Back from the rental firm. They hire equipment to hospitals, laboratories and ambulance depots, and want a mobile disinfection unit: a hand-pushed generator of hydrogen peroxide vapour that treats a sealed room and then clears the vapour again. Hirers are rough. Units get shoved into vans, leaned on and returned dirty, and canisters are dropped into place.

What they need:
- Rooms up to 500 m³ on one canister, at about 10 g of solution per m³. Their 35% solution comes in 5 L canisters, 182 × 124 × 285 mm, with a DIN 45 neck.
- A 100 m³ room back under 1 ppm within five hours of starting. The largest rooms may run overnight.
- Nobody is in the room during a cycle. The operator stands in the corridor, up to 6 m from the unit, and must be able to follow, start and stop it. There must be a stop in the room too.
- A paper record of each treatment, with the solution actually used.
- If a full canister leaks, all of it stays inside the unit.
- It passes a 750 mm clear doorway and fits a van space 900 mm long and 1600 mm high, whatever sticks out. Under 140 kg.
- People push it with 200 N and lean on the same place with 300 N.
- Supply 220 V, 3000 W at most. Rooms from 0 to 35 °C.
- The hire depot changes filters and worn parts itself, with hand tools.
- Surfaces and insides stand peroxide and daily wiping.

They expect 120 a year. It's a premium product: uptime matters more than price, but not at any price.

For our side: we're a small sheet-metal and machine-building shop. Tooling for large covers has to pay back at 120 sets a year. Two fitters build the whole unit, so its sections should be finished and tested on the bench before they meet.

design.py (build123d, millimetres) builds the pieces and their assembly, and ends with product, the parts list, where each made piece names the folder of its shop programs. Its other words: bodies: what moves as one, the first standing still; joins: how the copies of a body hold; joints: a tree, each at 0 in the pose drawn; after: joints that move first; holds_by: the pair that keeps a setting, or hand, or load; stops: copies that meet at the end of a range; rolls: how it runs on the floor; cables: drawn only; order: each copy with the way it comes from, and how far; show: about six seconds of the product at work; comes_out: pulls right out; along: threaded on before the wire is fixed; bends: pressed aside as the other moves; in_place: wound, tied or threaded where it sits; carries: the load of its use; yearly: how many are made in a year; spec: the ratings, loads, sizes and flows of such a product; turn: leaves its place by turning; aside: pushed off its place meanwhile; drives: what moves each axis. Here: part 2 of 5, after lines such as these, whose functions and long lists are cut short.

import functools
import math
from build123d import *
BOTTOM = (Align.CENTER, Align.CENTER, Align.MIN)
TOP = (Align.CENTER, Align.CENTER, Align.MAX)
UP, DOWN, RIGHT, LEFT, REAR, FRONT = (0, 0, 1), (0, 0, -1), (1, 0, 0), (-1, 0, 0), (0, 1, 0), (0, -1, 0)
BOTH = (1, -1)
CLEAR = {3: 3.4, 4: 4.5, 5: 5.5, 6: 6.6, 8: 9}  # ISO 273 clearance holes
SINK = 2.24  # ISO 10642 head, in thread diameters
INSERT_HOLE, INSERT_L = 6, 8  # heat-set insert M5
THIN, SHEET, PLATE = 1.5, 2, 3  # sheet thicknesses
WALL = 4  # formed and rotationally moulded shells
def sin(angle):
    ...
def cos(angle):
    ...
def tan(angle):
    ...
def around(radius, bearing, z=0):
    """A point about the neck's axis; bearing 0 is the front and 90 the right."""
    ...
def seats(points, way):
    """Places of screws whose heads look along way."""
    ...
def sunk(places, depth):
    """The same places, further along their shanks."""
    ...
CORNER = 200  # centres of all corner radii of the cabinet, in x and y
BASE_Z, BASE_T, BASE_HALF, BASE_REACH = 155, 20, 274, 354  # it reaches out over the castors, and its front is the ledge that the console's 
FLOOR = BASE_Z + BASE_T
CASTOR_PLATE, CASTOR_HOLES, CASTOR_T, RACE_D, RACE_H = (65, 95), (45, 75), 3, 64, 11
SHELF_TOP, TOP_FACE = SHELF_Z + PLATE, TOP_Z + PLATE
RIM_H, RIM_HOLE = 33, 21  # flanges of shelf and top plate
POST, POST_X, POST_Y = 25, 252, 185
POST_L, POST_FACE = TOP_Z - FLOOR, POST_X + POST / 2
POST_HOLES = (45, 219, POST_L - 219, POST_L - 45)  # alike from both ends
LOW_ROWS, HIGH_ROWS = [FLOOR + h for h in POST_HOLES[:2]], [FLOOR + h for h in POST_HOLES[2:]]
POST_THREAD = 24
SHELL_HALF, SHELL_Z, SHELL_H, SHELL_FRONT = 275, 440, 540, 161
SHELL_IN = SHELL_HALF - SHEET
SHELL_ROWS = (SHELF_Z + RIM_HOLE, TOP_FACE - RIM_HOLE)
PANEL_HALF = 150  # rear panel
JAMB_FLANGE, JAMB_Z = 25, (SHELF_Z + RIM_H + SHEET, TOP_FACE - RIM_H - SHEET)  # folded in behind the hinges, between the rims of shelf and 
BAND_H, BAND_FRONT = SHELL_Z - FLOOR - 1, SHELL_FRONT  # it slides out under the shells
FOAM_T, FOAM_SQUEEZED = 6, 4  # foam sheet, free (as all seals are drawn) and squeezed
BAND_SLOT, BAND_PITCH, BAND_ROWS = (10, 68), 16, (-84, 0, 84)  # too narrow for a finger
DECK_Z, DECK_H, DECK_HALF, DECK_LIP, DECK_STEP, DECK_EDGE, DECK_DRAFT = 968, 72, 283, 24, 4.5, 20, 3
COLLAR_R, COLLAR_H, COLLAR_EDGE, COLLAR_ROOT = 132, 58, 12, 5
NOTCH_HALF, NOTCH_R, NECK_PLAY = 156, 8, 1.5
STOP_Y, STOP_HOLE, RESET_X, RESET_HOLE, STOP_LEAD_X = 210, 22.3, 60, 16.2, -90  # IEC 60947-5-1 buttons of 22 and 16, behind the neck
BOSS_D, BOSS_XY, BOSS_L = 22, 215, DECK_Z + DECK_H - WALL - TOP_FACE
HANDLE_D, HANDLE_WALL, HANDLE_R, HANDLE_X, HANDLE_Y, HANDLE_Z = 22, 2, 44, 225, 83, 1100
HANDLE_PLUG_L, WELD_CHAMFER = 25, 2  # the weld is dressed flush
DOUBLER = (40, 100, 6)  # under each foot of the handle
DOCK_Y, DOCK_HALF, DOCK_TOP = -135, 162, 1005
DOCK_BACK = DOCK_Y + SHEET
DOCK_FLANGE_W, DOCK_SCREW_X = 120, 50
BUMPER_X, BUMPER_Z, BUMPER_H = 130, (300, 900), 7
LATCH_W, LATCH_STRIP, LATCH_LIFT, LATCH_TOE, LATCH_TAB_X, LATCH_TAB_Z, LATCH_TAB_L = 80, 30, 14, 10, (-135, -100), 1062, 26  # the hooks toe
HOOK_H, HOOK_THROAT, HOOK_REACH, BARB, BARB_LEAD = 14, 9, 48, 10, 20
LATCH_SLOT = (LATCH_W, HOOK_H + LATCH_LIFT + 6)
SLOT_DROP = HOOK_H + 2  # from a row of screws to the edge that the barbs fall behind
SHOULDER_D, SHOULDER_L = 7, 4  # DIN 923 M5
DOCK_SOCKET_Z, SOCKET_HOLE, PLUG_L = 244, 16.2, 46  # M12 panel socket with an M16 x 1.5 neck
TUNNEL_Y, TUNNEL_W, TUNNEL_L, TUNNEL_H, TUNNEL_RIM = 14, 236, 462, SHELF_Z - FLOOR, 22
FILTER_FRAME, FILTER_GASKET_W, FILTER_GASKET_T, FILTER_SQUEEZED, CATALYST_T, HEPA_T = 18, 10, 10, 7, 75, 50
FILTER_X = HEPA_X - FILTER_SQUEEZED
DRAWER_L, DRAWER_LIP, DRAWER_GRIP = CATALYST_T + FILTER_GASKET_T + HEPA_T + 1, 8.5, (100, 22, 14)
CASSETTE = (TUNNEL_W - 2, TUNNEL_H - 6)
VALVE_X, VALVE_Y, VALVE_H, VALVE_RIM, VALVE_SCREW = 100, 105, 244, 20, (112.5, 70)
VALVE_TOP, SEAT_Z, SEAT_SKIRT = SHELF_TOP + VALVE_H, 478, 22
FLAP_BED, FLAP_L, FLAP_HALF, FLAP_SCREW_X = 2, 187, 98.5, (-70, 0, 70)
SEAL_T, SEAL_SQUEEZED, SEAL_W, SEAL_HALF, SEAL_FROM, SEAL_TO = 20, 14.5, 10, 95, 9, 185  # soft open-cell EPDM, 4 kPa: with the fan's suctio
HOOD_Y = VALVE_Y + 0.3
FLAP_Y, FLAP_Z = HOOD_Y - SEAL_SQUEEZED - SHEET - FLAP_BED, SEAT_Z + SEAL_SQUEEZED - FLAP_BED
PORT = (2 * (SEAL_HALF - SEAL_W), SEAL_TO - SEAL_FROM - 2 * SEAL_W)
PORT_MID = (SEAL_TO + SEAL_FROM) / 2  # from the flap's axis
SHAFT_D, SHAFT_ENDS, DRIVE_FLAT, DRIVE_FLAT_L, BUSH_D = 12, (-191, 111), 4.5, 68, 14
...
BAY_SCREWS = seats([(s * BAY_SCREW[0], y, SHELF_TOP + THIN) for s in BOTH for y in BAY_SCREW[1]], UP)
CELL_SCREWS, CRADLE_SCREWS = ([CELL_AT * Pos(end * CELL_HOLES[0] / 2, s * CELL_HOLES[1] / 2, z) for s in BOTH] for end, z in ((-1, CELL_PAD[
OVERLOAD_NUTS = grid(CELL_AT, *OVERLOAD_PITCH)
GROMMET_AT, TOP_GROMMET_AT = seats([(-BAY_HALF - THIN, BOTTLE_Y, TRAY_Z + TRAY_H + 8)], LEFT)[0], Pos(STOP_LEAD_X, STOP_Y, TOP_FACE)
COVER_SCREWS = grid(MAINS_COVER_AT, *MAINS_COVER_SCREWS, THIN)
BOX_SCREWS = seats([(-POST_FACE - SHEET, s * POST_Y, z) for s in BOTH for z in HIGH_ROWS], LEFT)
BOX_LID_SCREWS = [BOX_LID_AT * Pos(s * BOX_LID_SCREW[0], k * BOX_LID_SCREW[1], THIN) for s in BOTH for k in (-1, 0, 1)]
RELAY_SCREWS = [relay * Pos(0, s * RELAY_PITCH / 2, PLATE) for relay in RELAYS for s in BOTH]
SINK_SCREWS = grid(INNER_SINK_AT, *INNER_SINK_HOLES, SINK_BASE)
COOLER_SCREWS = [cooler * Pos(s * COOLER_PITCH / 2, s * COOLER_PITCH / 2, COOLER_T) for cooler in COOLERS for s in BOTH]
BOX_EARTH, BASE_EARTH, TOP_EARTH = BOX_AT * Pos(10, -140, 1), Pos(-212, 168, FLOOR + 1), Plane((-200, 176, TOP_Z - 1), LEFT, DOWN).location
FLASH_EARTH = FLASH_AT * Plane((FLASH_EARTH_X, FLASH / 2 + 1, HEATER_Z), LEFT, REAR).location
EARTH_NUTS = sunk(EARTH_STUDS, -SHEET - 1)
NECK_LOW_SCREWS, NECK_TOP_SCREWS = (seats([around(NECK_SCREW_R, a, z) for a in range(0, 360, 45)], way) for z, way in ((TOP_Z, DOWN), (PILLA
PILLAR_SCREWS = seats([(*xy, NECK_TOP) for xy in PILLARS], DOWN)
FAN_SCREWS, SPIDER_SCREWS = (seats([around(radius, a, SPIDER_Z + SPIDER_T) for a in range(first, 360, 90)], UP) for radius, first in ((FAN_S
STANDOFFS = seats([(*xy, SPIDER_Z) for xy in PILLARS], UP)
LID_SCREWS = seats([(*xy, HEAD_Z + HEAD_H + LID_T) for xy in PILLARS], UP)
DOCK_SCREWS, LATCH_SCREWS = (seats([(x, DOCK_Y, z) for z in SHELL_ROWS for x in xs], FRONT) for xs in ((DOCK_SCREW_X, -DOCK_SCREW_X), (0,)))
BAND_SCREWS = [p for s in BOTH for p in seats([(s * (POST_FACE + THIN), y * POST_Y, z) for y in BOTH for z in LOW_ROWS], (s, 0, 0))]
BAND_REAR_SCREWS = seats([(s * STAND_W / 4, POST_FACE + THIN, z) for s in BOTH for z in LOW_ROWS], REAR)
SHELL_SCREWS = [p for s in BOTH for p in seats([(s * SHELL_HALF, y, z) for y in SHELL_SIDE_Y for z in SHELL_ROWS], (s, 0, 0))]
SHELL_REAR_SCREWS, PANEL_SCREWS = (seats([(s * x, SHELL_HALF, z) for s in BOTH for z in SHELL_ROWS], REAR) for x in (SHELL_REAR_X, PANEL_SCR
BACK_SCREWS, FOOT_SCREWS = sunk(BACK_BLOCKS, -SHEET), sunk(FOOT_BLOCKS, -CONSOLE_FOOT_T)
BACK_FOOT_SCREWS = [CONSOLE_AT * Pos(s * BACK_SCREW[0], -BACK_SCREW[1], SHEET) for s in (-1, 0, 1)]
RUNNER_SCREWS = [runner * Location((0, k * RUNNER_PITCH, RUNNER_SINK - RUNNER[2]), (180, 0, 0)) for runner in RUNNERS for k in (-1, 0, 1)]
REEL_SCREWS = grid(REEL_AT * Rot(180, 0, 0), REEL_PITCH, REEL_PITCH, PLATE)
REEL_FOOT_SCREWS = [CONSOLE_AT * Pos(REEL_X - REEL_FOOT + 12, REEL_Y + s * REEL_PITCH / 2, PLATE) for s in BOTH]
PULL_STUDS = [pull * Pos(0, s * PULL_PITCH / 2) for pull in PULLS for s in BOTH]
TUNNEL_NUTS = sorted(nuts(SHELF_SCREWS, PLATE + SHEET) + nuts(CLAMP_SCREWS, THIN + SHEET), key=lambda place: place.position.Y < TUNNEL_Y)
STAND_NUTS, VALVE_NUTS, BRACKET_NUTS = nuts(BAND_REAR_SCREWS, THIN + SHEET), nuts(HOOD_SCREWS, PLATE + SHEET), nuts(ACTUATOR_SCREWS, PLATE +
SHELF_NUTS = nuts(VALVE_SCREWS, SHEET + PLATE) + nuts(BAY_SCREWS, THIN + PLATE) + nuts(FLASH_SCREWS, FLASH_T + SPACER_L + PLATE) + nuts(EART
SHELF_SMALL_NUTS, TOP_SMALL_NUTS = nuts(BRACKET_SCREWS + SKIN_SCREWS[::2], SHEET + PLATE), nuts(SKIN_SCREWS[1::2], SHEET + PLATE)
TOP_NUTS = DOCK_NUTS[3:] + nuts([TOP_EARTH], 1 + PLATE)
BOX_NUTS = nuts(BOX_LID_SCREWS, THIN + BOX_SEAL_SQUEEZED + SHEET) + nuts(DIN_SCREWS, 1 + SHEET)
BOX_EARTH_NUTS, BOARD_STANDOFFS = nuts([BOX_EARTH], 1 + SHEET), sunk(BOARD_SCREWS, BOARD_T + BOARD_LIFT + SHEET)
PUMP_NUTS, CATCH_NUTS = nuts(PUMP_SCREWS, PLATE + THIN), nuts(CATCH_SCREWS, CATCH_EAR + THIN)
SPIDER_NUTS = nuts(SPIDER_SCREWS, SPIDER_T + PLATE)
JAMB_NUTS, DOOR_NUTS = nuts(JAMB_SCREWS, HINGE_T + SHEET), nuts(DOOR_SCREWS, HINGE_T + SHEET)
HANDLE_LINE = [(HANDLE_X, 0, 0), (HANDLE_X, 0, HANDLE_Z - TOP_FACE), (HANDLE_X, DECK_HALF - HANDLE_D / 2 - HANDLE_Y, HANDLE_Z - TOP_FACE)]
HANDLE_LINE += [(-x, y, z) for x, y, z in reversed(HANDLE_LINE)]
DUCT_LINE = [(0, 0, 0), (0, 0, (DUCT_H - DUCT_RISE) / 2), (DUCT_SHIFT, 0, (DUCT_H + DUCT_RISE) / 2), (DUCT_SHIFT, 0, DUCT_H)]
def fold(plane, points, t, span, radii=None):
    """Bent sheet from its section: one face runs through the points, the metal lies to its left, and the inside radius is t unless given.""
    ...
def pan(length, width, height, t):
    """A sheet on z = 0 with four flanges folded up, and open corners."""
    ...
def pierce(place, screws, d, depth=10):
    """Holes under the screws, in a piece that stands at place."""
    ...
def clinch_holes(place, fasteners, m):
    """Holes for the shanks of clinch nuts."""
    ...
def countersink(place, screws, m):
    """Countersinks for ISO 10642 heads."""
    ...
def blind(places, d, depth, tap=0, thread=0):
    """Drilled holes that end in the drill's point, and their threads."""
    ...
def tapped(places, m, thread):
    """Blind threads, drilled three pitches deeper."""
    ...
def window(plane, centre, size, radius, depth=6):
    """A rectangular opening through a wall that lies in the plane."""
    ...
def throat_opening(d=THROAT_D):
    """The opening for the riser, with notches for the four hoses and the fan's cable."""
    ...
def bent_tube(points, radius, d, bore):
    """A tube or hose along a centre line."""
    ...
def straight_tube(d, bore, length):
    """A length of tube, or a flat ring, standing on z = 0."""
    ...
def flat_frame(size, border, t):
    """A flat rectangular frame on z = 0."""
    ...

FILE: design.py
# Chassis

def make_base_plate():
    with BuildPart() as base:
        with BuildSketch():
            RectangleRounded(2 * BASE_HALF, 2 * BASE_REACH, BASE_HALF - CORNER)
        extrude(amount=BASE_T)
        pierce(BASE_AT, POST_LOW_SCREWS, CLEAR[8], BASE_T)
        countersink(BASE_AT, POST_LOW_SCREWS, 8)
        pierce(BASE_AT, CASTOR_BOLTS, 8, BASE_T + CASTOR_T)
        pierce(BASE_AT, TUNNEL_SCREWS + STAND_SCREWS + [BASE_EARTH], 5, BASE_T + SHEET)
        pierce(BASE_AT, sunk([TAP_AT], -BASE_T), TAP_HOLE, BASE_T)
    return base.part


def make_post():
    with BuildPart() as post:
        Box(POST, POST, POST_L, align=BOTTOM)
        tapped([Pos(0, 0, POST_L), Rot(180, 0, 0)], 8, POST_THREAD)
        pierce(Pos(), seats([(POST / 2, 0, h) for h in POST_HOLES], RIGHT), 5, POST)
    return post.part


def make_shelf():
    side, rear = (DOCK_BACK + 2 * PLATE, POST_Y - POST / 2 - 3), CORNER - 5
    with BuildPart() as shelf:
        fold(Plane.XZ, [(-SHELL_IN, RIM_H), (-SHELL_IN, 0), (SHELL_IN, 0), (SHELL_IN, RIM_H)], PLATE, side)
        fold(Plane.YZ, [(0, 0), (SHELL_IN, 0), (SHELL_IN, RIM_H)], PLATE, (-rear, rear))
        fold(Plane.YZ, [(DOCK_BACK, RIM_H), (DOCK_BACK, 0), (0, 0)], PLATE, (-DOCK_FLANGE_W / 2, DOCK_FLANGE_W / 2))
        window(Plane.XY, (0, 0), (2 * (FILTER_X - 2 * SHEET), 2 * VALVE_Y - 20), 10)  # from the filter tunnel
        window(Plane.XY, (0, 203), (2 * BAY_HALF - 20, 94), 10)  # bypass air, probe leads and drain hose
        pierce(SHELF_AT, SHELF_SCREWS, CLEAR[5])
        clinch_holes(SHELF_AT, SHELF_NUTS, 5)
        clinch_holes(SHELF_AT, SHELF_SMALL_NUTS, 4)
    return shelf.part


def make_top_plate():
    flat, low, side, rear = SHELL_IN - 2 * PLATE, PLATE - RIM_H, POST_Y - POST / 2 - 3, CORNER - 5
    with BuildPart() as top:
        with BuildSketch():
            RectangleRounded(2 * flat, 2 * flat, flat - CORNER)
            with Locations((0, DOCK_BACK + 2 * PLATE)):
                Rectangle(2 * (DOCK_HALF + SHEET + 1), 2 * flat, align=(Align.CENTER, Align.MAX), mode=Mode.SUBTRACT)
        extrude(amount=PLATE)
        fold(Plane.XZ, [(SHELL_IN, low), (SHELL_IN, PLATE), (-SHELL_IN, PLATE), (-SHELL_IN, low)], PLATE, (DOCK_BACK + 2 * PLATE, side))
        fold(Plane.YZ, [(SHELL_IN, low), (SHELL_IN, PLATE), (0, PLATE)], PLATE, (-rear, rear))
        fold(Plane.YZ, [(0, PLATE), (DOCK_BACK, PLATE), (DOCK_BACK, low)], PLATE, (-DOCK_FLANGE_W / 2, DOCK_FLANGE_W / 2))
        extrude(throat_opening(), PLATE, mode=Mode.SUBTRACT)
        pierce(TOP_AT, POST_TOP_SCREWS + sunk(HANDLE_FEET, -PLATE), CLEAR[8])
        pierce(TOP_AT, NECK_LOW_SCREWS, CLEAR[6])
        pierce(TOP_AT, sunk(DECK_BOSSES, -PLATE), CLEAR[5])
        pierce(TOP_AT, [TOP_GROMMET_AT], GROMMET_HOLE)
        clinch_holes(TOP_AT, TOP_NUTS, 5)
        clinch_holes(TOP_AT, TOP_SMALL_NUTS, 4)
    return top.part


def make_handle_doubler():
    with BuildPart() as doubler:
        with BuildSketch():
            RectangleRounded(*DOUBLER[:2], 6)
            Circle(CLEAR[8] / 2, mode=Mode.SUBTRACT)
        extrude(amount=DOUBLER[2])
    return doubler.part


def make_dock_panel():
    front = -SHELL_IN + 0.5 - DOCK_Y
    with BuildPart() as dock:
        fold(Plane.XY, [(-DOCK_HALF, front), (-DOCK_HALF, 0), (DOCK_HALF, 0), (DOCK_HALF, front)], SHEET, (0, DOCK_TOP - FLOOR))
        with Locations((0, -POST_FACE + 0.5 - DOCK_Y, 0)):  # room for the intake band
            Box(4 * DOCK_HALF, 20, BAND_H + 1, align=(Align.CENTER, Align.MAX, Align.MIN), mode=Mode.SUBTRACT)
        pierce(DOCK_AT, DOCK_SCREWS, CLEAR[5])
        pierce(DOCK_AT, LATCH_SCREWS, 5.2)  # the shoulders seat round them
        pierce(DOCK_AT, [DOCK_SOCKET_AT], SOCKET_HOLE)
    return dock.part


def make_dock_latch():
    """A bar with two pairs of barbed hooks. The console lifts it as it slides home, and its own weight drops it; a finger lifts it by the tab."""
    half, rows, top = LATCH_W / 2, (0, SHELL_ROWS[1] - SHELL_ROWS[0]), LATCH_TAB_Z - SHELL_ROWS[0]
    pad, heel, ramp = half - 3 * SHEET, -SLOT_DROP - BARB, HOOK_THROAT + 3
    leg = (half - ramp * sin(LATCH_TOE), -ramp * cos(LATCH_TOE))
    with BuildPart() as latch:
        with BuildSketch(Plane.XZ) as web:
            Rectangle(LATCH_STRIP, rows[1], align=(Align.CENTER, Align.MIN))
            with Locations(*[(0, row - LATCH_LIFT / 2) for row in rows]):
                Rectangle(2 * pad, 3 * LATCH_LIFT)
            root = rows[1] + LATCH_LIFT
            Polygon((-pad, root), (LATCH_STRIP / 2, root), (LATCH_TAB_X[1], top - 12), *[(x, top - 2 * SHEET) for x in LATCH_TAB_X[::-1]], (LATCH_TAB_X[0], top - 30), align=None)
            fillet(web.vertices().filter_by(lambda v: v.Y < root - 1), 4)
            with Locations(*[(0, row - LATCH_LIFT / 2) for row in rows]):
                SlotOverall(SHOULDER_D + LATCH_LIFT, SHOULDER_D + 0.4, rotation=90, mode=Mode.SUBTRACT)
        extrude(amount=SHEET)
        fold(Plane.YZ, [(LATCH_TAB_L, top), (-SHEET, top), (-SHEET, top - 10)], SHEET, LATCH_TAB_X)
        for row in rows:
            for s in BOTH:
                fold(Plane.XY, [(s * leg[0], leg[1]), (s * half, 0), (s * LATCH_STRIP / 2, 0)][::s], SHEET, (row - HOOK_H, row))
                with BuildSketch(Plane((s * half, 0, row), (-s * sin(LATCH_TOE), -cos(LATCH_TOE), 0), (-cos(LATCH_TOE), s * sin(LATCH_TOE), 0))) as hook:
                    tip = heel + (HOOK_REACH - ramp) * tan(BARB_LEAD)
                    Polygon((HOOK_THROAT, 0), (HOOK_THROAT, heel), (ramp, heel), (HOOK_REACH, tip), (HOOK_REACH, 0), align=None)
                    fillet(hook.vertices().group_by(Axis.X)[-1], 2)
                extrude(amount=s * SHEET)
    return latch.part


# Filter tunnel and air valve

def make_tunnel_wall():
    with BuildPart() as wall:  # the seams of tunnel and valve are caulked with silicone; the beads are left off
        pan(TUNNEL_L, TUNNEL_H, TUNNEL_RIM, SHEET)
        pierce(TUNNEL_WALLS[0], TUNNEL_SCREWS[:3], CLEAR[5])
        clinch_holes(TUNNEL_WALLS[0], TUNNEL_NUTS[:7], 5)
    return wall.part


def make_filter_seat():
    return flat_frame((TUNNEL_W, TUNNEL_H - 1), FILTER_FRAME + 3, SHEET)


def make_filter_gasket():
    return flat_frame([side - 2 * (FILTER_FRAME - FILTER_GASKET_W) for side in CASSETTE], FILTER_GASKET_W, FILTER_GASKET_T)


def make_filter_clamp():
    """A drawer: its front presses both cassettes on their gaskets, and its floor and lip draw them out."""
    floor, top, half = THIN - TUNNEL_H / 2, TUNNEL_H / 2 - 4, CASSETTE[0] / 2 - 1
    low, high = floor + THIN, top - 2 * THIN
    with BuildPart() as clamp:
        with BuildSketch():
            with Locations((0, (low + high) / 2)):
                RectangleRounded(TUNNEL_W + 2 * TUNNEL_RIM, high - low, 5)
        extrude(amount=THIN)
        fold(Plane.YZ, [(floor - THIN + DRAWER_LIP, -DRAWER_L), (floor, -DRAWER_L), (floor, 0), (0, 0)], THIN, (-half, half))
        fold(Plane.YZ, [(0, 0), (top, 0), (top, DRAWER_GRIP[1]), (top - DRAWER_GRIP[2], DRAWER_GRIP[1])], THIN, (-DRAWER_GRIP[0] / 2, DRAWER_GRIP[0] / 2))
        window(Plane.XY, (0, floor + CASSETTE[1] / 2), (CASSETTE[0] - FILTER_FRAME, CASSETTE[1] - 2 * FILTER_FRAME), 8)
        window(Plane.XZ.offset(-floor), (0, -DRAWER_L / 2), (2 * half - 50, DRAWER_L - 46), 8)
        pierce(across(TUNNEL_L / 2, 1), CLAMP_SCREWS[:4], CLEAR[6])
    return clamp.part


def make_sensor_stand():
    """An upright for the ends of the intake band, with a wing that carries the room's probes."""
    low, wing, left, half = 2 * SHEET, STAND_WING_H - 2 * SHEET, STAND_FOOT_X[0], STAND_W / 2
    with BuildPart() as stand:
        with BuildSketch(Plane.XZ) as upright:
            Polygon((left, low), (half, low), (half, STAND_H), (-half, STAND_H), (-half, wing), (left, wing), align=None)
            fillet(upright.vertices().filter_by(lambda v: v.Y > low or v.X > 0), 5)
        extrude(amount=SHEET)
        fold(Plane.YZ, [(-STAND_FOOT, 0), (0, 0), (0, STAND_FOOT)], SHEET, STAND_FOOT_X)
        fold(Plane.YZ, [(0, STAND_FOOT), (0, STAND_WING_H), (-STAND_REACH, STAND_WING_H)], SHEET, STAND_WING_X)
        window(Plane.XZ, (sum(STAND_WING_X) / 2, STAND_WING_H / 2), (70, STAND_WING_H - 40), 8)  # room air reaches the probes
        pierce(STAND_AT, STAND_SCREWS, CLEAR[5])
        clinch_holes(STAND_AT, STAND_NUTS, 5)
        pierce(STAND_AT, [ROOM_PROBE], CLEAR[6])
        pierce(STAND_AT, [GAS_PROBE], GAS_PROBE_HOLE)
    return stand.part


def make_valve_side_right():
    with BuildPart() as side:
        pan(2 * VALVE_Y, VALVE_H, VALVE_RIM, SHEET)
        pierce(VALVE_SIDES[0], VALVE_SCREWS[:2], CLEAR[5])
        clinch_holes(VALVE_SIDES[0], VALVE_NUTS[:2], 5)
        pierce(VALVE_SIDES[0], seats([(VALVE_X + SHEET, FLAP_Y, FLAP_Z)], RIGHT), BUSH_D)
    return side.part


def make_valve_side_left():
    with BuildPart() as side:
        add(mirror(make_valve_side_right(), Plane.YZ, mode=Mode.PRIVATE))
    return side.part


def make_valve_front():
    with BuildPart() as front:
        Box(2 * (VALVE_X + VALVE_RIM), VALVE_H - 0.5, SHEET, align=(Align.CENTER, Align.MIN, Align.MIN))
    return front.part


def make_valve_seat():
    with BuildPart() as seat:
        fold(Plane.XZ, [(VALVE_X, -SEAT_SKIRT), (VALVE_X, 0), (-VALVE_X, 0), (-VALVE_X, -SEAT_SKIRT)], SHEET, (0.5 - VALVE_Y, VALVE_Y - 0.5))
        window(Plane.XY, (0, FLAP_Y - PORT_MID), PORT, 4)
    return seat.part


def make_flap_seal():
    return flat_frame((PORT[0] + 2 * SEAL_W, PORT[1] + 2 * SEAL_W), SEAL_W, SEAL_T)


def make_flap():
    with BuildPart() as flap:
        with BuildSketch(Plane.XY.offset(FLAP_BED)):
            with Locations((0, (7 - FLAP_L) / 2)):
                RectangleRounded(2 * FLAP_HALF, FLAP_L + 7, 1)
        extrude(amount=SHEET)
        pierce(FLAP_AT, FLAP_SCREWS, CLEAR[4])
    return flap.part


def make_flap_shaft():
    with BuildPart() as shaft:
        with BuildSketch(Plane.YZ.offset(SHAFT_ENDS[0])):
            Circle(SHAFT_D / 2)
        extrude(amount=SHAFT_ENDS[1] - SHAFT_ENDS[0])
        with Locations((0, 0, FLAP_BED)):  # bed of the flap
            Box(2 * FLAP_HALF + 0.6, SHAFT_D, SHAFT_D, align=BOTTOM, mode=Mode.SUBTRACT)
        with Locations((SHAFT_ENDS[0], 0, DRIVE_FLAT)):  # flat for the actuator's hub
            Box(2 * DRIVE_FLAT_L, SHAFT_D, SHAFT_D, align=BOTTOM, mode=Mode.SUBTRACT)
        pierce(FLAP_AT, FLAP_SCREWS, 4, SHAFT_D)
    return shaft.part


def make_actuator_bracket():
    with BuildPart() as bracket:
        fold(Plane.XZ, [(-24, 0), (SHEET, 0), (SHEET, FLAP_Z - SHELF_TOP + ACTUATOR_PITCH)], SHEET, (-17, 17))
        pierce(BRACKET_AT, BRACKET_SCREWS, CLEAR[4])
        clinch_holes(BRACKET_AT, BRACKET_NUTS, 4)
    return bracket.part


def make_valve_hood():
    y, low, half = HOOD_Y, 0.5 - VALVE_H, VALVE_X + VALVE_RIM
    with BuildPart() as hood:
        fold(Plane.YZ, [(-y - SHEET, 0), (y, 0), (y, low)], PLATE, (-half, half))
        Cylinder(RISER_D / 2 - RISER_WALL - 0.5, 4 * SHEET, mode=Mode.SUBTRACT)  # the riser stands on the rim of this hole
        window(Plane.XZ.offset(-y), (0, FLAP_Z + PORT_MID - VALVE_TOP), PORT, 4)  # bypass port
        pierce(HOOD_AT, HOOD_SCREWS + [RETURN_PROBE], CLEAR[6])
    return hood.part


# Vapour path

def make_riser():
    return straight_tube(RISER_D, RISER_D - 2 * RISER_WALL, RISER_TOP - VALVE_TOP - PLATE)


def make_manifold_band():
    return straight_tube(MANIFOLD_D, MANIFOLD_D - 2 * SHEET, MANIFOLD_H - 2 * PLATE)


def make_manifold_core():
    return straight_tube(MANIFOLD_CORE_D, MANIFOLD_BORE, MANIFOLD_H - 2 * PLATE)


def make_manifold_leg():
    return straight_tube(HOSE_BORE, HOSE_BORE - 2 * STUB_WALL, MANIFOLD_Z - VALVE_TOP - PLATE)


def make_manifold_floor():
    with BuildPart() as floor:
        add(straight_tube(MANIFOLD_D, MANIFOLD_BORE, PLATE))
        with Locations(around(DUCT_R, DUCT_BEARING, PLATE)):
            Hole(DUCT_D / 2 - DUCT_WALL)
        pierce(MANIFOLD_AT, [VAPOUR_PROBE], 6)
    return floor.part


def make_manifold_roof():
    with BuildPart() as roof:
        add(straight_tube(MANIFOLD_D, MANIFOLD_BORE, PLATE))
        pierce(Pos(0, 0, MANIFOLD_TOP - PLATE), HOSES, HOSE_BORE + 0.2)
    return roof.part


def make_hose_stub():
    return straight_tube(HOSE_BORE, HOSE_BORE - 2 * STUB_WALL, STUB_L)


def make_vapour_duct():
    return bent_tube(DUCT_LINE, DUCT_BEND, DUCT_D, DUCT_D - 2 * DUCT_WALL)

def make_flash_plate():
    with BuildPart() as plate:
        Box(FLASH, FLASH, FLASH_T, align=BOTTOM)
        with Locations((0, 0, FLASH_T)):
            Hole(DISH_D / 2, DISH_DEEP)
        with BuildSketch(Plane.XY.offset(FLASH_T)):  # groove of the O-ring
            Circle((sum(CHAMBER_RING) + RING_SEAT[0]) / 2)
            Circle((sum(CHAMBER_RING) - RING_SEAT[0]) / 2, mode=Mode.SUBTRACT)
        extrude(amount=-RING_SEAT[1], mode=Mode.SUBTRACT)
        pierce(FLASH_AT, FLASH_SCREWS, CLEAR[5], FLASH_T)
        tapped(grid(Pos(), 2 * TIE, 2 * TIE, FLASH_T), 5, TIE_THREAD)
        pierce(FLASH_AT, HEATERS, HEATER_D, FLASH)  # H7, right through so that a spent cartridge can be pushed out
        pierce(FLASH_AT, sunk(HEATER_GRUBS, -2), 4, 14)
        blind([FLASH_AT.inverse() * FLASH_PROBE], 5, FLASH_PROBE_DEEP, 6, 13)
        tapped([FLASH_AT.inverse() * screw for screw in sunk(CUTOUT_SCREWS, 1)], 3, 7)
        tapped([FLASH_AT.inverse() * screw for screw in sunk([FLASH_EARTH], 1)], 5, FLASH_EARTH_THREAD)
    return plate.part


def make_chamber_foot():
    with BuildPart() as foot:
        with BuildSketch() as ring:
            Circle(CHAMBER_FOOT_D / 2)
            for turn in (45, 135):
                SlotCenterToCenter(2 * math.hypot(TIE, TIE), CHAMBER_EAR, rotation=turn)
            fillet(ring.vertices().filter_by(lambda v: abs(math.hypot(v.X, v.Y) - CHAMBER_FOOT_D / 2) < 0.01 and abs(v.Y) > 1), 5)
            Circle(DISH_D / 2 + 1, mode=Mode.SUBTRACT)
        extrude(amount=CHAMBER_FOOT_T)
        pierce(FLASH_AT * Pos(0, 0, FLASH_T), TIE_SCREWS, CLEAR[5])
    return foot.part


def make_chamber_wall():
    return straight_tube(CHAMBER_D, CHAMBER_D - 2 * SHEET, CHAMBER_H)


def make_chamber_cover():
    with BuildPart() as cover:
        with BuildSketch():
            Circle(CHAMBER_D / 2)
            with Locations(*[(0, s * PORT_OFF) for s in BOTH]):
                Circle(DUCT_D / 2 + 0.1, mode=Mode.SUBTRACT)
            with Locations((DRIP_X, 0)):
                Circle(DRIP_D / 2 + 0.1, mode=Mode.SUBTRACT)
        extrude(amount=PLATE)
    return cover.part


def make_chamber_spigot():
    return straight_tube(DUCT_D, DUCT_D - 2 * DUCT_WALL, SPIGOT_L)


def make_drip_tube():
    return straight_tube(DRIP_D, DRIP_BORE, DRIP_L)


def make_blower_rail():
    height = HIGH_ROWS[1] - HIGH_ROWS[0] + 2 * RAIL_LAP
    with BuildPart() as rail:
        with BuildSketch():
            RectangleRounded(2 * POST_Y + POST, height, 6)
            with Locations((85, 0)):
                RectangleRounded(130, height - 70, 12, mode=Mode.SUBTRACT)
        extrude(amount=PLATE)
        pierce(RAIL_AT, [BLOWER_AT * Pos(0, 0, RAIL_X + PLATE - CHAMBER_X)], 84)  # for the blower's motor
        pierce(RAIL_AT, RAIL_SCREWS, CLEAR[5])
        pierce(RAIL_AT, MOUNT_NUTS, CLEAR[4])
    return rail.part


# Bottle bay and electrical box

def make_bottle_bay():
    deep, out = BAY_Y[1] - BAY_Y[0], BAY_HALF + THIN
    with BuildPart() as bay:
        fold(Plane.XY, [(BAY_HALF, deep), (BAY_HALF, 0), (-BAY_HALF, 0), (-BAY_HALF, deep)], THIN, (2 * THIN, BAY_H))
        fold(Plane.XZ, [(BAY_HALF, BAY_FOOT), (BAY_HALF, 0), (BAY_HALF + BAY_FOOT, 0)], THIN, (45, deep - 6))
        fold(Plane.XZ, [(-BAY_HALF - BAY_FOOT, 0), (-BAY_HALF, 0), (-BAY_HALF, BAY_FOOT)], THIN, (45, deep - 6))
        fold(Plane.YZ, [(0, BAY_H - BAY_FOOT), (0, BAY_H + THIN), (deep, BAY_H + THIN)], THIN, (2 * THIN - BAY_HALF, BAY_HALF - 2 * THIN))  # roof
        with Locations((BAY_HALF, deep, CATCH_Z - SHELF_TOP)):  # tab for the door's catch
            Box(THIN, SHELL_IN - 1 - BAY_Y[1], CATCH[0] + 6, align=(Align.MIN, Align.MIN, Align.CENTER))
        window(Plane.XZ, (0, 75), (2 * BAY_HALF - 40, 120), 10)  # bypass air
        for s in BOTH:
            window(Plane.YZ.offset(s * out), (47, 76), (80, 112), 10)  # air and leads
        window(Plane.YZ.offset(out), (BAY_MID - BAY_Y[0], PUMP_Z - SHELF_TOP), (PUMP_HOLE, PUMP_HOLE), 3)
        clinch_holes(BAY_AT, PUMP_NUTS, 4)
        clinch_holes(BAY_AT, CATCH_NUTS, 3)
        pierce(BAY_AT, [GROMMET_AT], GROMMET_HOLE)
        pierce(BAY_AT, [CHECK_AT], CHECK_NECK[0] + 0.3)
        pierce(BAY_AT, BAY_SCREWS, CLEAR[5])
    return bay.part


def make_spill_tray():
    with BuildPart() as tray:  # its corners are welded shut; the beads are left off
        pan(2 * BAY_HALF, BAY_Y[1] - BAY_Y[0], TRAY_H, THIN)
        pierce(Pos(0, BAY_MID, TRAY_Z), [Pos(*DRAIN_XY, TRAY_Z + THIN)], HOSE_BORE + 0.2)
    return tray.part


def make_cell_foot():
    """One stiff plate under the load cell and its four overload stops, so that the tray's give leaves their gaps alone."""
    with BuildPart() as foot:
        with BuildSketch() as outline:
            Rectangle(OVERLOAD_PITCH[0], CELL_FOOT_SPINE)
            with GridLocations(OVERLOAD_PITCH[0], 0, 2, 1):
                SlotCenterToCenter(OVERLOAD_PITCH[1], CELL_FOOT_ARM, rotation=90)
            fillet(outline.vertices().filter_by(lambda v: abs(abs(v.Y) - CELL_FOOT_SPINE / 2) < 0.01), CELL_FOOT_T)
        extrude(amount=-CELL_FOOT_T)
        pierce(CELL_AT, CELL_SCREWS, 5, CELL[2] + CELL_FOOT_T)
        pierce(CELL_AT, OVERLOAD_NUTS, 6, CELL_FOOT_T)
    return foot.part


def make_bottle_cradle():
    """The weighing pan: two cheeks and a lip locate the canister, and a strap lies in the cheeks' notches."""
    front, reach, lip = -BOTTLE[1] / 2, BOTTLE[1] / 2 - CRADLE_BEND, CRADLE_HALF - CRADLE_BEND - 2
    with BuildPart() as cradle:
        fold(Plane.XZ, [(CRADLE_HALF, CRADLE_H), (CRADLE_HALF, CRADLE_T), (-CRADLE_HALF, CRADLE_T), (-CRADLE_HALF, CRADLE_H)], CRADLE_T, (-reach, reach), [CRADLE_BEND] * 2)
        fold(Plane.YZ, [(0, CRADLE_T), (front, CRADLE_T), (front, CRADLE_LIP)], CRADLE_T, (-lip, lip), [CRADLE_BEND])
        for s in BOTH:
            window(Plane.YZ, (s * reach, STRAP_Z), (2 * STRAP_NOTCH, STRAP_W + 4), 1.5, BOTTLE[0])
        pierce(CRADLE_AT, CRADLE_SCREWS, CLEAR[5])
        countersink(CRADLE_AT, CRADLE_SCREWS, 5)
    return cradle.part


def make_inlet_plate():
    with BuildPart() as plate:
        pan(2 * BAY_HALF, INLET_H, BAY_Y[1] - INLET_Y, THIN)
        window(Plane.XY, (-INLET_X, 0), INLET_CUT, 0.5)
        window(Plane.XY, (-SWITCH_X, 0), SWITCH_CUT, 0.5)
        pierce(INLET_AT, [LINK], SOCKET_HOLE)
        pierce(INLET_AT, COVER_SCREWS, CLEAR[4])
    return plate.part


def make_electrical_box():
    """Back, two walls and two ears; floor and roof are welded on all round, and the beads are left off."""
    x, y, ear, mouth = BOX_W / 2, BOX_H / 2 - SHEET, POST_Y + POST / 2, BOX_DEEP
    with BuildPart() as box:
        fold(Plane.XZ, [(BOX_Y - ear, mouth), (-x, mouth), (-x, -SHEET), (x, -SHEET), (x, mouth), (BOX_Y + ear, mouth)], SHEET, (-y, y))
        with BuildSketch(Plane.XY.offset(mouth)):  # the ears run on to the lid's corners, and locate floor and roof
            with Locations((BOX_Y, 0)):
                RectangleRounded(2 * ear, BOX_H + 2 * SHEET, 4)
            Rectangle(BOX_W + 2 * BOX_END_LUG[0] + 0.6, 2 * BOX_H, mode=Mode.SUBTRACT)
        extrude(amount=SHEET)
        pierce(BOX_AT, RELAY_SCREWS + SINK_SCREWS, CLEAR[4], SINK_BASE + SHEET + 1)
        pierce(BOX_AT, BOX_SCREWS, CLEAR[5])
        clinch_holes(BOX_AT, BOX_EARTH_NUTS, 5)
        clinch_holes(BOX_AT, BOX_NUTS, 4)
        clinch_holes(BOX_AT, sunk(BOARD_STANDOFFS, -SHEET), 3)
    return box.part


def make_box_roof():
    with BuildPart() as roof:
        with BuildSketch() as outline:
            Rectangle(BOX_W + 2 * BOX_END_LAND, BOX_DEEP + 2 * SHEET)
            with Locations((0, BOX_DEEP / 2 + SHEET - BOX_END_LUG[1] / 2)):
                Rectangle(BOX_W + 2 * BOX_END_LUG[0], BOX_END_LUG[1])
            fillet(outline.vertices(), 1)
        extrude(amount=SHEET)
    return roof.part


def make_box_floor():
    with BuildPart() as floor:
        add(make_box_roof())
        pierce(BOX_FLOOR_AT, POWER_SOCKETS + MOTOR_SOCKETS + BOX_SOCKETS, SOCKET_HOLE)
    return floor.part


def make_box_lid():
    y = BOX_LID_H / 2
    with BuildPart() as lid:
        with BuildSketch():
            RectangleRounded(BOX_LID_W, BOX_LID_H - 2 * THIN, 5)
        extrude(amount=THIN)
        fold(Plane.YZ, [(-y, -BOX_LID_LIP), (-y, 0), (y, 0), (y, -BOX_LID_LIP)], THIN, (-BOX_W / 2 - 4, BOX_W / 2 + 4))  # the lips keep it flat on its gasket
        pierce(BOX_LID_AT, BOX_LID_SCREWS, CLEAR[4])
    return lid.part


def make_box_gasket():
    with BuildPart() as gasket:
        add(flat_frame((BOX_LID_W, BOX_LID_H - 2 * THIN), BOX_SEAL_W, BOX_SEAL_T))
        pierce(BOX_LID_AT * Pos(0, 0, -BOX_SEAL_T), BOX_LID_SCREWS, 8)  # for the spacers
    return gasket.part


def sink_profile(length):
    """A length of the finned profile, on z = 0."""
    with BuildPart() as profile:
        Box(SINK_W, length, SINK_BASE, align=BOTTOM)
        with Locations(*[(x, 0) for x in FIN_X]):
            Box(FIN_T, length, SINK_H, align=BOTTOM)
    return profile.part


def make_heat_sink():
    with BuildPart() as sink:
        add(sink_profile(SINK_L))
        pierce(SINK_AT, RELAY_SCREWS + SINK_SCREWS, 4, SHEET + 2 * SINK_BASE)
        pierce(SINK_AT, COOLER_SCREWS[2:], 4, COOLER_T + SINK_H)
    return sink.part


def make_inner_sink():
    with BuildPart() as sink:
        add(sink_profile(INNER_SINK_L))
        pierce(INNER_SINK_AT, SINK_SCREWS, CLEAR[4])
        pierce(INNER_SINK_AT, COOLER_SCREWS[:2], 4, COOLER_T + SINK_H)
    return sink.part


def make_pump_board():
    with BuildPart() as board:
        with BuildSketch():
            Rectangle(*BOARD)
            with GridLocations(*BOARD_HOLES, 2, 2):
                Circle(1.6, mode=Mode.SUBTRACT)
        extrude(amount=BOARD_T)
    return board.part


# Skin of the cabinet

def wrap(half, t, front, rear, height):
    """The right half of a skin, rolled round both corners; half is to its outer face."""
    fold(Plane.XY, [(front, -half), (half, -half), (half, half), (rear, half)], t, (-height / 2, height / 2), [half - CORNER - t] * 2)


def make_intake_screen():
    half = POST_FACE + THIN
    with BuildPart() as screen:
        wrap(half, THIN, BAND_FRONT, 0.5, BAND_H)
        for plane, columns in ((Plane.YZ.offset(half), [k * BAND_PITCH for k in range(-10, 11)]), (Plane.XZ.offset(-half), [k * BAND_PITCH for k in range(3, 13)])):
            with BuildSketch(plane):
                with Locations(*[(u, z) for u in columns for z in BAND_ROWS]):
                    SlotOverall(BAND_SLOT[1], BAND_SLOT[0], rotation=90)
            extrude(amount=2 * THIN, both=True, mode=Mode.SUBTRACT)
        pierce(BANDS[0], BAND_SCREWS[:4] + BAND_REAR_SCREWS[:2], CLEAR[6])
    return screen.part


def make_intake_foam():
    with BuildPart() as foam:
        wrap(POST_FACE + THIN + FOAM_T, FOAM_T, BAND_FRONT, 0.5, BAND_H)
        pierce(BANDS[0], sunk(BAND_SCREWS[:4] + BAND_REAR_SCREWS[:2], -FOAM_T), 12)  # to reach the screws
    return foam.part


def make_side_shell():
    with BuildPart() as shell:
        wrap(SHELL_HALF, SHEET, SHELL_FRONT, PANEL_HALF + 0.5, SHELL_H)
        pierce(SHELLS[0], SHELL_SCREWS[:4] + SHELL_REAR_SCREWS[:2], CLEAR[5])
        pierce(SHELLS[0], EARTH_NUTS[:1], 5)
    return shell.part


def make_rear_panel():
    middle = SHELL_Z + SHELL_H / 2
    low, high = (z - middle for z in JAMB_Z)
    root = PANEL_HALF - 2 * SHEET
    with BuildPart() as panel:
        with BuildSketch():
            Rectangle(2 * PANEL_HALF, SHELL_H)
            with Locations((root, low)):
                Rectangle(2 * SHEET, high - low, align=Align.MIN, mode=Mode.SUBTRACT)
            with Locations((PANEL_HALF, low - SHEET / 2), (PANEL_HALF, high + SHEET / 2)):  # bend reliefs
                SlotCenterToCenter(4 * SHEET, SHEET, mode=Mode.SUBTRACT)
        extrude(amount=SHEET)
        fold(Plane.XZ, [(PANEL_HALF, SHEET - JAMB_FLANGE), (PANEL_HALF, SHEET), (DOOR_HALF, SHEET)], SHEET, (low, high))
        window(Plane.XY, (0, DOOR_Z + DOOR_H / 2 - middle), (2 * DOOR_HALF, DOOR_H), 8)
        window(Plane.XY, (0, INLET_Z - middle), (2 * BAY_HALF - 16, INLET_H - 16), 8)
        pierce(PANEL_AT, PANEL_SCREWS, CLEAR[5])
        pierce(PANEL_AT, EARTH_NUTS[2:], 5)
        clinch_holes(PANEL_AT, JAMB_NUTS, 4)
    return panel.part


def make_bottle_door():
    with BuildPart() as door:
        with BuildSketch():
            RectangleRounded(2 * (DOOR_HALF - DOOR_GAP), DOOR_H - 2 * DOOR_GAP, 8 - DOOR_GAP)
            with Locations((30 - DOOR_HALF, 40)):
                Circle(FINGER_D / 2, mode=Mode.SUBTRACT)
            with Locations((-BOTTLE_X, -30)):  # shows the level
                SlotOverall(190, 10, rotation=90, mode=Mode.SUBTRACT)
        extrude(amount=SHEET)
        clinch_holes(DOOR_AT, DOOR_NUTS, 4)
    return door.part


@functools.cache
def deck_body(inset=0, below=0):
    """The deck as a solid, inset from its outer face, and carried on below its rim."""
    slope, mitre = tan(DECK_DRAFT), inset * tan((45 - DECK_DRAFT) / 2)
    lip = DECK_LIP - mitre * cos(DECK_DRAFT) - inset * sin(DECK_DRAFT)
    half = DECK_HALF - inset / cos(DECK_DRAFT) + below * slope
    with BuildPart() as body:
        with BuildSketch(Plane.XY.offset(-below)):
            RectangleRounded(2 * half, 2 * half, half - CORNER)
        extrude(amount=lip + below, taper=DECK_DRAFT)
        extrude(body.faces().sort_by(Axis.Z)[-1], DECK_STEP, taper=45)
        extrude(body.faces().sort_by(Axis.Z)[-1], DECK_H - inset - lip - DECK_STEP, taper=DECK_DRAFT)
        fillet(body.edges().filter_by_position(Axis.Z, lip - 0.1, lip + 0.1), WALL + 4 - inset)
        fillet(body.edges().filter_by_position(Axis.Z, lip + DECK_STEP - 0.1, lip + DECK_STEP + 0.1), 2 + inset)
        fillet(body.edges().group_by(Axis.Z)[-1], DECK_EDGE - inset)
        root = COLLAR_R - inset + inset * slope
        with Locations((0, 0, DECK_H - inset)):
            Cone(root, root - COLLAR_H * slope, COLLAR_H, align=BOTTOM)
        fillet(body.edges().group_by(Axis.Z)[-1], COLLAR_EDGE - inset)
        fillet(body.edges().filter_by(GeomType.CIRCLE).filter_by(lambda e: abs(e.radius - root) < 0.01), COLLAR_ROOT + inset)
    return body.part


def make_deck():
    outer, inner = deck_body(), deck_body(WALL, 1)
    with BuildPart() as deck:
        add(outer)
        add(inner, mode=Mode.SUBTRACT)
        window(Plane.XY, (0, DOCK_Y - DECK_HALF / 2), (2 * NOTCH_HALF, DECK_HALF), NOTCH_R, DECK_H + 20)
        with Locations((0, 0, DECK_H + COLLAR_H)):
            Hole(NECK_D / 2 + NECK_PLAY, 3 * WALL)
        pierce(DECK_AT, [STOP], STOP_HOLE)
        pierce(DECK_AT, [RESET], RESET_HOLE)
        pierce(DECK_AT, sunk(HANDLE_FEET, BOSS_L), HANDLE_D + 2)
    return deck.part


def make_deck_boss():
    with BuildPart() as boss:
        Cylinder(BOSS_D / 2, BOSS_L, align=TOP)
        blind([Pos()], INSERT_HOLE, INSERT_L + 4)
    return boss.part


def make_handle():
    return bent_tube(HANDLE_LINE, HANDLE_R, HANDLE_D, HANDLE_D - 2 * HANDLE_WALL)


def make_handle_plug():
    with BuildPart() as plug:
        Cylinder(HANDLE_D / 2 - HANDLE_WALL - 0.2, HANDLE_PLUG_L, align=TOP)
        chamfer(plug.edges().sort_by(Axis.Z)[-1], WELD_CHAMFER)
        Hole(4)
    return plug.part


# Neck and head

def make_neck():
    return straight_tube(NECK_D, NECK_D - 2 * NECK_WALL, NECK_TOP - TOP_FACE - 2 * NECK_RING_T)


def make_neck_flange():
    with BuildPart() as flange:  # it butts on the tube's end, so the tube's bore and roundness don't matter
        Cylinder(NECK_D / 2, NECK_RING_T, align=BOTTOM)
        extrude(throat_opening(), NECK_RING_T, mode=Mode.SUBTRACT)
        pierce(Pos(0, 0, TOP_FACE), NECK_LOW_SCREWS, 6)
    return flange.part


def make_head_floor():
    place = Pos(0, 0, NECK_TOP)
    with BuildPart() as floor:
        Cylinder(HEAD_FLOOR_R, HEAD_FLOOR_T, align=BOTTOM)
        extrude(throat_opening(PILOT_D), HEAD_FLOOR_T, mode=Mode.SUBTRACT)
        pierce(place, NECK_TOP_SCREWS, CLEAR[6])
        pierce(place, PILLAR_SCREWS, CLEAR[5])
        countersink(place, PILLAR_SCREWS, 5)
    return floor.part


def make_head_gasket():
    return straight_tube(2 * HEAD_FLOOR_R - 2, 2 * HEAD_MOUTH_R, FOAM_T)


def make_fan_pillar():
    with BuildPart() as pillar:
        Cylinder(PILLAR_D / 2, FAN_RING_Z - PILLAR_Z, align=BOTTOM)
        tapped([Rot(180, 0, 0)], 5, PILLAR_THREAD)
        tapped([Pos(0, 0, FAN_RING_Z - PILLAR_Z)], 4, PILLAR_THREAD)
    return pillar.part


def make_fan_ring():
    with BuildPart() as ring:
        add(straight_tube(*FAN_RING, PLATE))
        pierce(FAN_RING_AT, STANDOFFS, CLEAR[4])
        clinch_holes(FAN_RING_AT, SPIDER_NUTS, 4)
    return ring.part


def spider_arms(play=0):
    """The outline of the spider's four arms."""
    with BuildSketch() as arms:
        for turn in (0, 90):
            SlotCenterToCenter(2 * SPIDER_REACH, SPIDER_ARM + 2 * play, rotation=SPIDER_TURN + turn)
    return arms.sketch


def make_fan_spider():
    arms, hub = spider_arms(), 55
    with BuildPart() as spider:
        with BuildSketch() as cross:
            add(arms)
            with Locations(Rot(0, 0, SPIDER_TURN)):
                Circle(hub)
            fillet(cross.vertices().filter_by(lambda v: abs(math.hypot(v.X, v.Y) - hub) < 1), 20)
            SlotCenterToCenter(FAN_SOCKET_PITCH, 24, rotation=90, mode=Mode.SUBTRACT)  # the motor's plugs
        extrude(amount=SPIDER_T)
        pierce(FAN_AT, FAN_SCREWS + SPIDER_SCREWS, CLEAR[4])
    return spider.part


@functools.cache
def head_body(inset=0):
    """The head as a solid with its eight outlet bosses, inset from its outer face."""
    curve = Edge.make_spline([Vector(r, 0, z) for r, z in HEAD_PROFILE])
    side = [curve.position_at(k / 12) + curve.tangent_at(k / 12).cross(Vector(REAR)) * inset for k in range(13)]
    side = [(p.X, p.Z) for p in side]
    face = OUTLET_D / 2 - inset / cos(OUTLET_TAPER) + inset * tan(OUTLET_TAPER)
    seam = 180 / OUTLETS
    with BuildPart() as body:
        with BuildSketch(Plane.XZ.rotated((0, 0, -seam))):
            with BuildLine():
                Spline(side)
                Polyline(side[-1], (0, side[-1][1]), (0, side[0][1]), side[0])
            make_face()
            with Locations((0, inset)):
                Rectangle(OUTLET_R, HEAD_H - 2 * inset, align=Align.MIN, mode=Mode.INTERSECT)
        revolve()
        fillet(body.edges().filter_by(GeomType.CIRCLE), HEAD_EDGE - inset)
        with Locations(*[plane.offset(-inset).location * Rot(0, 0, 90) for plane in OUTLET_FACES]):
            Cone(face + 90 * tan(OUTLET_TAPER), face, 90, align=TOP)
        bearing = lambda e: math.degrees(math.atan2(e.position_at(0.5).Y, e.position_at(0.5).X))
        fillet([e for e in body.edges().filter_by(GeomType.BSPLINE) if e.length > 20 and abs(bearing(e) + seam) > 0.5], OUTLET_BLEND + inset)
        if not inset:
            fillet(body.edges().filter_by(GeomType.CIRCLE).filter_by(lambda e: abs(e.radius - face) < 0.01), OUTLET_EDGE)
    return body.part


def make_head_shell():
    outer, inner, notches = head_body(), head_body(WALL), Pos(0, 0, HEAD_H) * spider_arms(HATCH_PLAY)
    with BuildPart() as shell:
        add(outer)
        add(inner, mode=Mode.SUBTRACT)
        Cylinder(HEAD_MOUTH_R, 2 * WALL + 1, mode=Mode.SUBTRACT)
        with Locations((0, 0, HEAD_H)):
            Hole(HEAD_HATCH_R, WALL + 1)
        extrude(notches, WALL + 1, both=True, mode=Mode.SUBTRACT)
        pierce(Pos(), [plane.location for plane in OUTLET_FACES], LOUVRE_HOLE, WALL + 1)
        with Locations(*[plane.offset(1) for plane in OUTLET_FACES]):
            Cone(LOUVRE_D / 2, LOUVRE_SINK / 2 + 1, (LOUVRE_SINK - LOUVRE_D) / 2 + 1, align=TOP, mode=Mode.SUBTRACT)
        pierce(Pos(), LOUVRE_KEYS, LOUVRE_KEY_D, WALL + 1)
        pierce(Pos(), [tip.location for tip in HORN_TIPS], HORN_HOLE, HORN_L)
        pierce(HEAD_AT, LID_SCREWS, CLEAR[5])
    return shell.part


def make_louvre():
    outer, inner, rim, half = LOUVRE_D / 2, LOUVRE_D / 2 - LOUVRE_WALL, LOUVRE_RIM / 2, SLAT_T / 2
    front, back, neck, key = LOUVRE_LAND * tan(DRAFT), (LOUVRE_L - LOUVRE_LAND) * tan(DRAFT), outer - rim - LOUVRE_LAND, LOUVRE_KEY_D / 2 - 0.15
    with BuildPart() as louvre:
        with BuildSketch(Plane.YZ):  # slats, thickest at the parting
            with GridLocations(SLAT_PITCH, 0, SLATS, 1):
                Polygon((half - front, 0), (front - half, 0), (-half, -LOUVRE_LAND), (back - half, -LOUVRE_L), (half - back, -LOUVRE_L), (half, -LOUVRE_LAND), align=None)
        extrude(amount=outer, both=True)
        Cylinder(inner + half, 2 * LOUVRE_L, mode=Mode.INTERSECT)
        with BuildSketch(Plane.XZ):  # ring, with the conical rim that is bonded in the outlet's countersink
            Polygon((inner + front, 0), (inner, -LOUVRE_LAND), (inner + back, -LOUVRE_L), (outer - back, -LOUVRE_L), (outer, neck), (rim, -LOUVRE_LAND), (rim - front, 0), align=None)
        revolve()
        with Locations((0, -outer, -LOUVRE_LAND)):  # key
            Cone(key - WALL * tan(DRAFT), key, WALL, align=TOP)
    return louvre.part


def horn_body(grown=0):
    """A horn as a solid."""
    tip, barrel = HORN_TIP / 2 + grown, HORN_D / 2 + grown
    with BuildPart() as body:
        with BuildSketch(Plane.XZ):
            with BuildLine():
                Polyline((tip, 0), (0, 0), (0, -HORN_L), (barrel, -HORN_L), (barrel, -HORN_NOSE))
                TangentArc((barrel, -HORN_NOSE), (tip, 0), tangent=(0, 1))
            make_face()
        revolve()
    return body.part


def make_horn():
    with BuildPart() as horn:
        add(horn_body())
        Hole(HORN_BORE / 2, HORN_DEEP)
        Cone(HORN_BORE / 2, HORN_BORE / 2 + 1, 2, align=TOP, mode=Mode.SUBTRACT)  # lead-in for the O-ring
        pierce(Pos(), [TAIL_SEAT], TAIL_D, HORN_D / 2)
        pierce(Pos(), seats([(0, -HORN_D / 2, -HORN_GRUB)], FRONT), 4, HORN_D / 2)
    return horn.part


def make_horn_fillet():
    """The adhesive that blends a horn into the head; a jig holds the horn at its depth, port downward, while it sets."""
    head, horn, seat = HORN_TIPS[0].location.inverse() * head_body(), horn_body(), horn_body(0.03)
    with BuildPart() as bead:
        add(head)
        Cylinder(HORN_D, 2 * (HORN_L + HORN_BLEND), mode=Mode.INTERSECT)
        add(horn)
        fillet(bead.edges(Select.NEW), HORN_BLEND)
        add([seat, Pos(0, 0.05, 0.05) * head], mode=Mode.SUBTRACT)
    return bead.part

def make_nozzle():
    stem, ball = STEM_D / 2, BALL_D / 2
    with BuildPart() as nozzle:
        with BuildSketch(Plane.XZ):
            with BuildLine():
                Polyline((0, BALL_SKIRT + ball), (0, -STEM_L), (stem - 1, -STEM_L), (stem, 1 - STEM_L), (stem, BALL_GAP), (ball, BALL_GAP), (ball, BALL_SKIRT))
                RadiusArc((ball, BALL_SKIRT), (0, BALL_SKIRT + ball), -ball)
            make_face()
            for at, width in ((RING_AT, RING_GROOVE), (HORN_GRUB, KEEP_GROOVE)):
                with Locations((GROOVE_D / 2, -at)):
                    Rectangle(stem, width, align=(Align.MIN, Align.CENTER), mode=Mode.SUBTRACT)
        revolve()
        blind([Location((0, 0, -STEM_L), (180, 0, 0))], STEM_BORE, STEM_L + BALL_SKIRT + 4)
        with Locations(Location((0, 0, BALL_SKIRT), (0, JET_ANGLE, 0))):
            Cylinder(JET_D / 2, BALL_D, align=BOTTOM, mode=Mode.SUBTRACT)
    return nozzle.part


def lid_section(inset, reach):
    """Half the section of the solid under the lid, inset from its outer face, out to reach."""
    rim, far = (DIMPLE_R[1], DOME_H), 2 * LID_R
    with BuildSketch() as section:
        with BuildLine():
            Polyline((DOME_R, LID_T), (far, LID_T), (far, -20), (-20, -20), (-20, DIMPLE_H), (DIMPLE_R[0], DIMPLE_H), rim)
            RadiusArc(rim, (DOME_R, LID_T), DOME_CURVE)
        make_face()
        fillet(section.vertices().filter_by(lambda v: 0 < v.X < far), 6)
        if inset:
            offset(amount=-inset)
        with Locations((0, -10)):
            Rectangle(reach, far, align=Align.MIN, mode=Mode.INTERSECT)
    return section.sketch


def make_head_lid():
    section = lid_section(0, LID_R) - lid_section(LID_T, LID_R + 1)
    with BuildPart() as lid:
        revolve(Plane.XZ * section)
        with Locations((0, 0, DIMPLE_H)):
            Hole(CLEAR[4] / 2)
        pierce(LID_AT, LID_SCREWS, CLEAR[4])
    return lid.part


def make_cap():
    with BuildPart() as cap:
        with BuildSketch(Plane.XZ) as section:
            Polygon((0, 0), (CAP_STEM / 2, 0), (CAP_STEM / 2, CAP_H - CAP_RIM), (CAP_D / 2, CAP_H - CAP_RIM), (CAP_D / 2, CAP_H), (0, CAP_H), align=None)
            fillet(section.vertices().group_by(Axis.X)[-1].sort_by(Axis.Y)[-1], CAP_RIM - 3)
        revolve()
        tapped([Rot(180, 0, 0)], 4, CAP_THREAD)
    return cap.part


# Console

@functools.cache
def console_body(inset=0, beyond=0):
    """The console as a solid, inset from its outer face, and carried on beyond its back and foot."""
    grown = inset * tan(22.5)
    with BuildPart() as body:
        with Locations(CONSOLE_FACE.location * Location((0, 0, -CONSOLE_BOW), (90, 0, 0))):
            Cylinder(CONSOLE_BOW - inset, 4 * SCREEN_Z)
        for plane in (console_side(1), console_side(-1), CONSOLE_TOP):
            split(bisect_by=plane.offset(-inset), keep=Keep.BOTTOM)
        split(bisect_by=Plane.XY.offset(-60))
        split(bisect_by=Plane.XZ.offset(-60))
        fillet([e for e in body.edges() if e.center().Y < 50 and e.center().Z > -50], CONSOLE_EDGE - inset)
        split(bisect_by=Plane.XY.offset(-beyond))
        split(bisect_by=Plane.XZ.offset(-beyond))
        for rise in (0, 12):  # flat seat of the printer, with sloping sides
            margin = 1 + inset * tan(PRINTER_SLOPE / 2) + rise / tan(PRINTER_SLOPE)
            with BuildSketch(PRINTER_SEAT.offset(rise - inset)):
                RectangleRounded(PRINTER[0] + 2 * margin, PRINTER[1] + 2 * margin, 2 + margin)
        loft(mode=Mode.SUBTRACT)
        for rise in (0, 16):  # grip recess, with sides at 45 degrees
            with BuildSketch(CONSOLE_FACE.offset(rise - GRIP_DEEP - inset)):
                with Locations((0, GRIP_UP)):
                    Polygon((-GRIP[1] / 2, -GRIP[2] / 2), (GRIP[1] / 2, -GRIP[2] / 2), (GRIP[0] / 2, GRIP[2] / 2), (-GRIP[0] / 2, GRIP[2] / 2), align=None)
                offset(amount=grown + rise - GRIP_DEEP, kind=Kind.INTERSECTION)
        loft(mode=Mode.SUBTRACT)
    return body.part


def make_console_shell():
    outer, inner = console_body(), console_body(WALL, 1)
    with BuildPart() as shell:
        add(outer)
        add(inner, mode=Mode.SUBTRACT)
        split(bisect_by=Plane.XY.offset(FOOT_SEAM))
        window(CONSOLE_TOP, (0, 0), SCREEN_CUT, CUT_R)
        window(PRINTER_SEAT, (0, 0), PRINTER_CUT, CUT_R)
        pierce(Pos(), [seat.location for seat in PULL_SEATS], PULL_HOLE, WALL + 1)
        pierce(CONSOLE_AT, PULL_STUDS, CLEAR[4])
        pierce(Pos(), [ROCKER_SEAT.location], ROCKER_HOLE)
        pierce(Pos(), [RESET_SEAT.location], RESET_HOLE)
    return shell.part


def make_console_block():
    with BuildPart() as block:
        Box(*BLOCK, align=TOP)
        blind([Pos()], INSERT_HOLE, INSERT_L + 4)
    return block.part


def make_console_back():
    low, high = (console_half(-BACK_SET - BACK_RIM, z) - WALL - 0.7 for z in (0, BACK_H))
    plane = Plane.XZ.offset(BACK_SET)
    with BuildPart() as back:
        fold(Plane.YZ, [(-BACK_SET - BACK_RIM, 0), (-BACK_SET, 0), (-BACK_SET, BACK_H)], SHEET, (-low, low))
        with BuildSketch(plane) as outline:
            Polygon((-low, 0), (low, 0), (low, BACK_RIM), (high, BACK_H), (-high, BACK_H), (-low, BACK_RIM), align=None)
            fillet(outline.vertices().group_by(Axis.Y)[-1], CONSOLE_EDGE)
        extrude(amount=BACK_RIM, mode=Mode.INTERSECT)
        for z in SHELL_ROWS:  # the latch's barbs fall behind the lower edge of each slot
            window(plane, (0, z - SLOT_DROP + LATCH_SLOT[1] / 2 - CONSOLE_Z), LATCH_SLOT, 1)
        pierce(CONSOLE_AT, sunk([DOCK_SOCKET_AT], -BUMPER_H - SHEET), CABLE_HOLE)  # the control cable and its plug
        pierce(CONSOLE_AT, BACK_SCREWS + BACK_FOOT_SCREWS, CLEAR[5])
    return back.part


def make_console_foot():
    rear, corner = console_half(0, 0), CONSOLE_SAG - CONSOLE_DEEP
    with BuildPart() as foot:
        with BuildSketch() as outline:
            with BuildLine():
                Polyline((CONSOLE_HALF, corner), (rear, 0), (-rear, 0), (-CONSOLE_HALF, corner))
                ThreePointArc((-CONSOLE_HALF, corner), (0, -CONSOLE_DEEP), (CONSOLE_HALF, corner))
            make_face()
            fillet(outline.vertices(), CONSOLE_EDGE - 2)
        extrude(amount=CONSOLE_FOOT_T, dir=DOWN)
        pierce(CONSOLE_AT, BACK_FOOT_SCREWS + REEL_FOOT_SCREWS + RUNNER_SCREWS, 5, RUNNER[2] + CONSOLE_FOOT_T)
        pierce(CONSOLE_AT, FOOT_SCREWS, CLEAR[5])
    return foot.part


def make_console_runner():
    width, length, high = RUNNER
    with BuildPart() as runner:
        with BuildSketch(Plane.YZ):  # its ends are bevelled to ride on to the ledge
            Trapezoid(length, high, 45, rotation=180, align=(Align.CENTER, Align.MIN))
        extrude(amount=width / 2, both=True)
        pierce(RUNNERS[0], RUNNER_SCREWS[:3], CLEAR[5])
        with Locations(*[(0, k * RUNNER_PITCH, -high) for k in (-1, 0, 1)]):
            Cone(SINK * 2.5 + RUNNER_SINK, 2.5, (SINK - 1) * 2.5 + RUNNER_SINK, align=BOTTOM, mode=Mode.SUBTRACT)
    return runner.part


def make_reel_bracket():
    with BuildPart() as bracket:
        fold(Plane.XZ, [(REEL_X - REEL_FOOT, 0), (REEL_X, 0), (REEL_X, REEL_Z + REEL_BRACKET / 2)], PLATE, (REEL_Y - REEL_BRACKET / 2, REEL_Y + REEL_BRACKET / 2))
        pierce(CONSOLE_AT, REEL_SCREWS + REEL_FOOT_SCREWS, CLEAR[5])
    return bracket.part


# Bought parts, modelled to their outer sizes

def brick(size, radius, at=(0, 0, 0), mode=Mode.ADD):
    """A block with round upright edges, standing on a point."""
    outline = Face.make_rect(*size[:2])
    extrude(Pos(at) * outline.fillet_2d(radius, outline.vertices()), size[2], dir=UP, mode=mode)


def rod(d, low, high, at=(0, 0), mode=Mode.ADD):
    """A round bar or bore along z."""
    with Locations((*at, low)):
        Cylinder(d / 2, high - low, align=BOTTOM, mode=mode)


def hexagon(flats, low, high, mode=Mode.ADD):
    """A hexagon bar or socket along z."""
    extrude(Face(Wire.make_polygon([around(flats / 2 / cos(30), a, low) for a in range(30, 390, 60)])), high - low, dir=UP, mode=mode)


def turned(*profile):
    """A body of revolution from the corners (r, z) of its section."""
    with BuildPart() as body:
        with BuildSketch(Plane.XZ):
            Polygon(*profile, align=None)
        revolve()
    return body.part


SCREW_HEADS = {  # head diameter, head height and key of each thread
    "ISO4762": {4: (7, 4, 3), 5: (8.5, 5, 4), 8: (13, 8, 6)}, "ISO7380": {3: (5.7, 1.65, 2), 4: (7.6, 2.2, 2.5), 5: (9.5, 2.75, 3), 6: (10.5, 3.3, 4)},
    "ISO10642": {5: (11.2, 0, 3), 8: (17.9, 0, 5)}, "ISO4026": {4: (4, 0, 2)}}
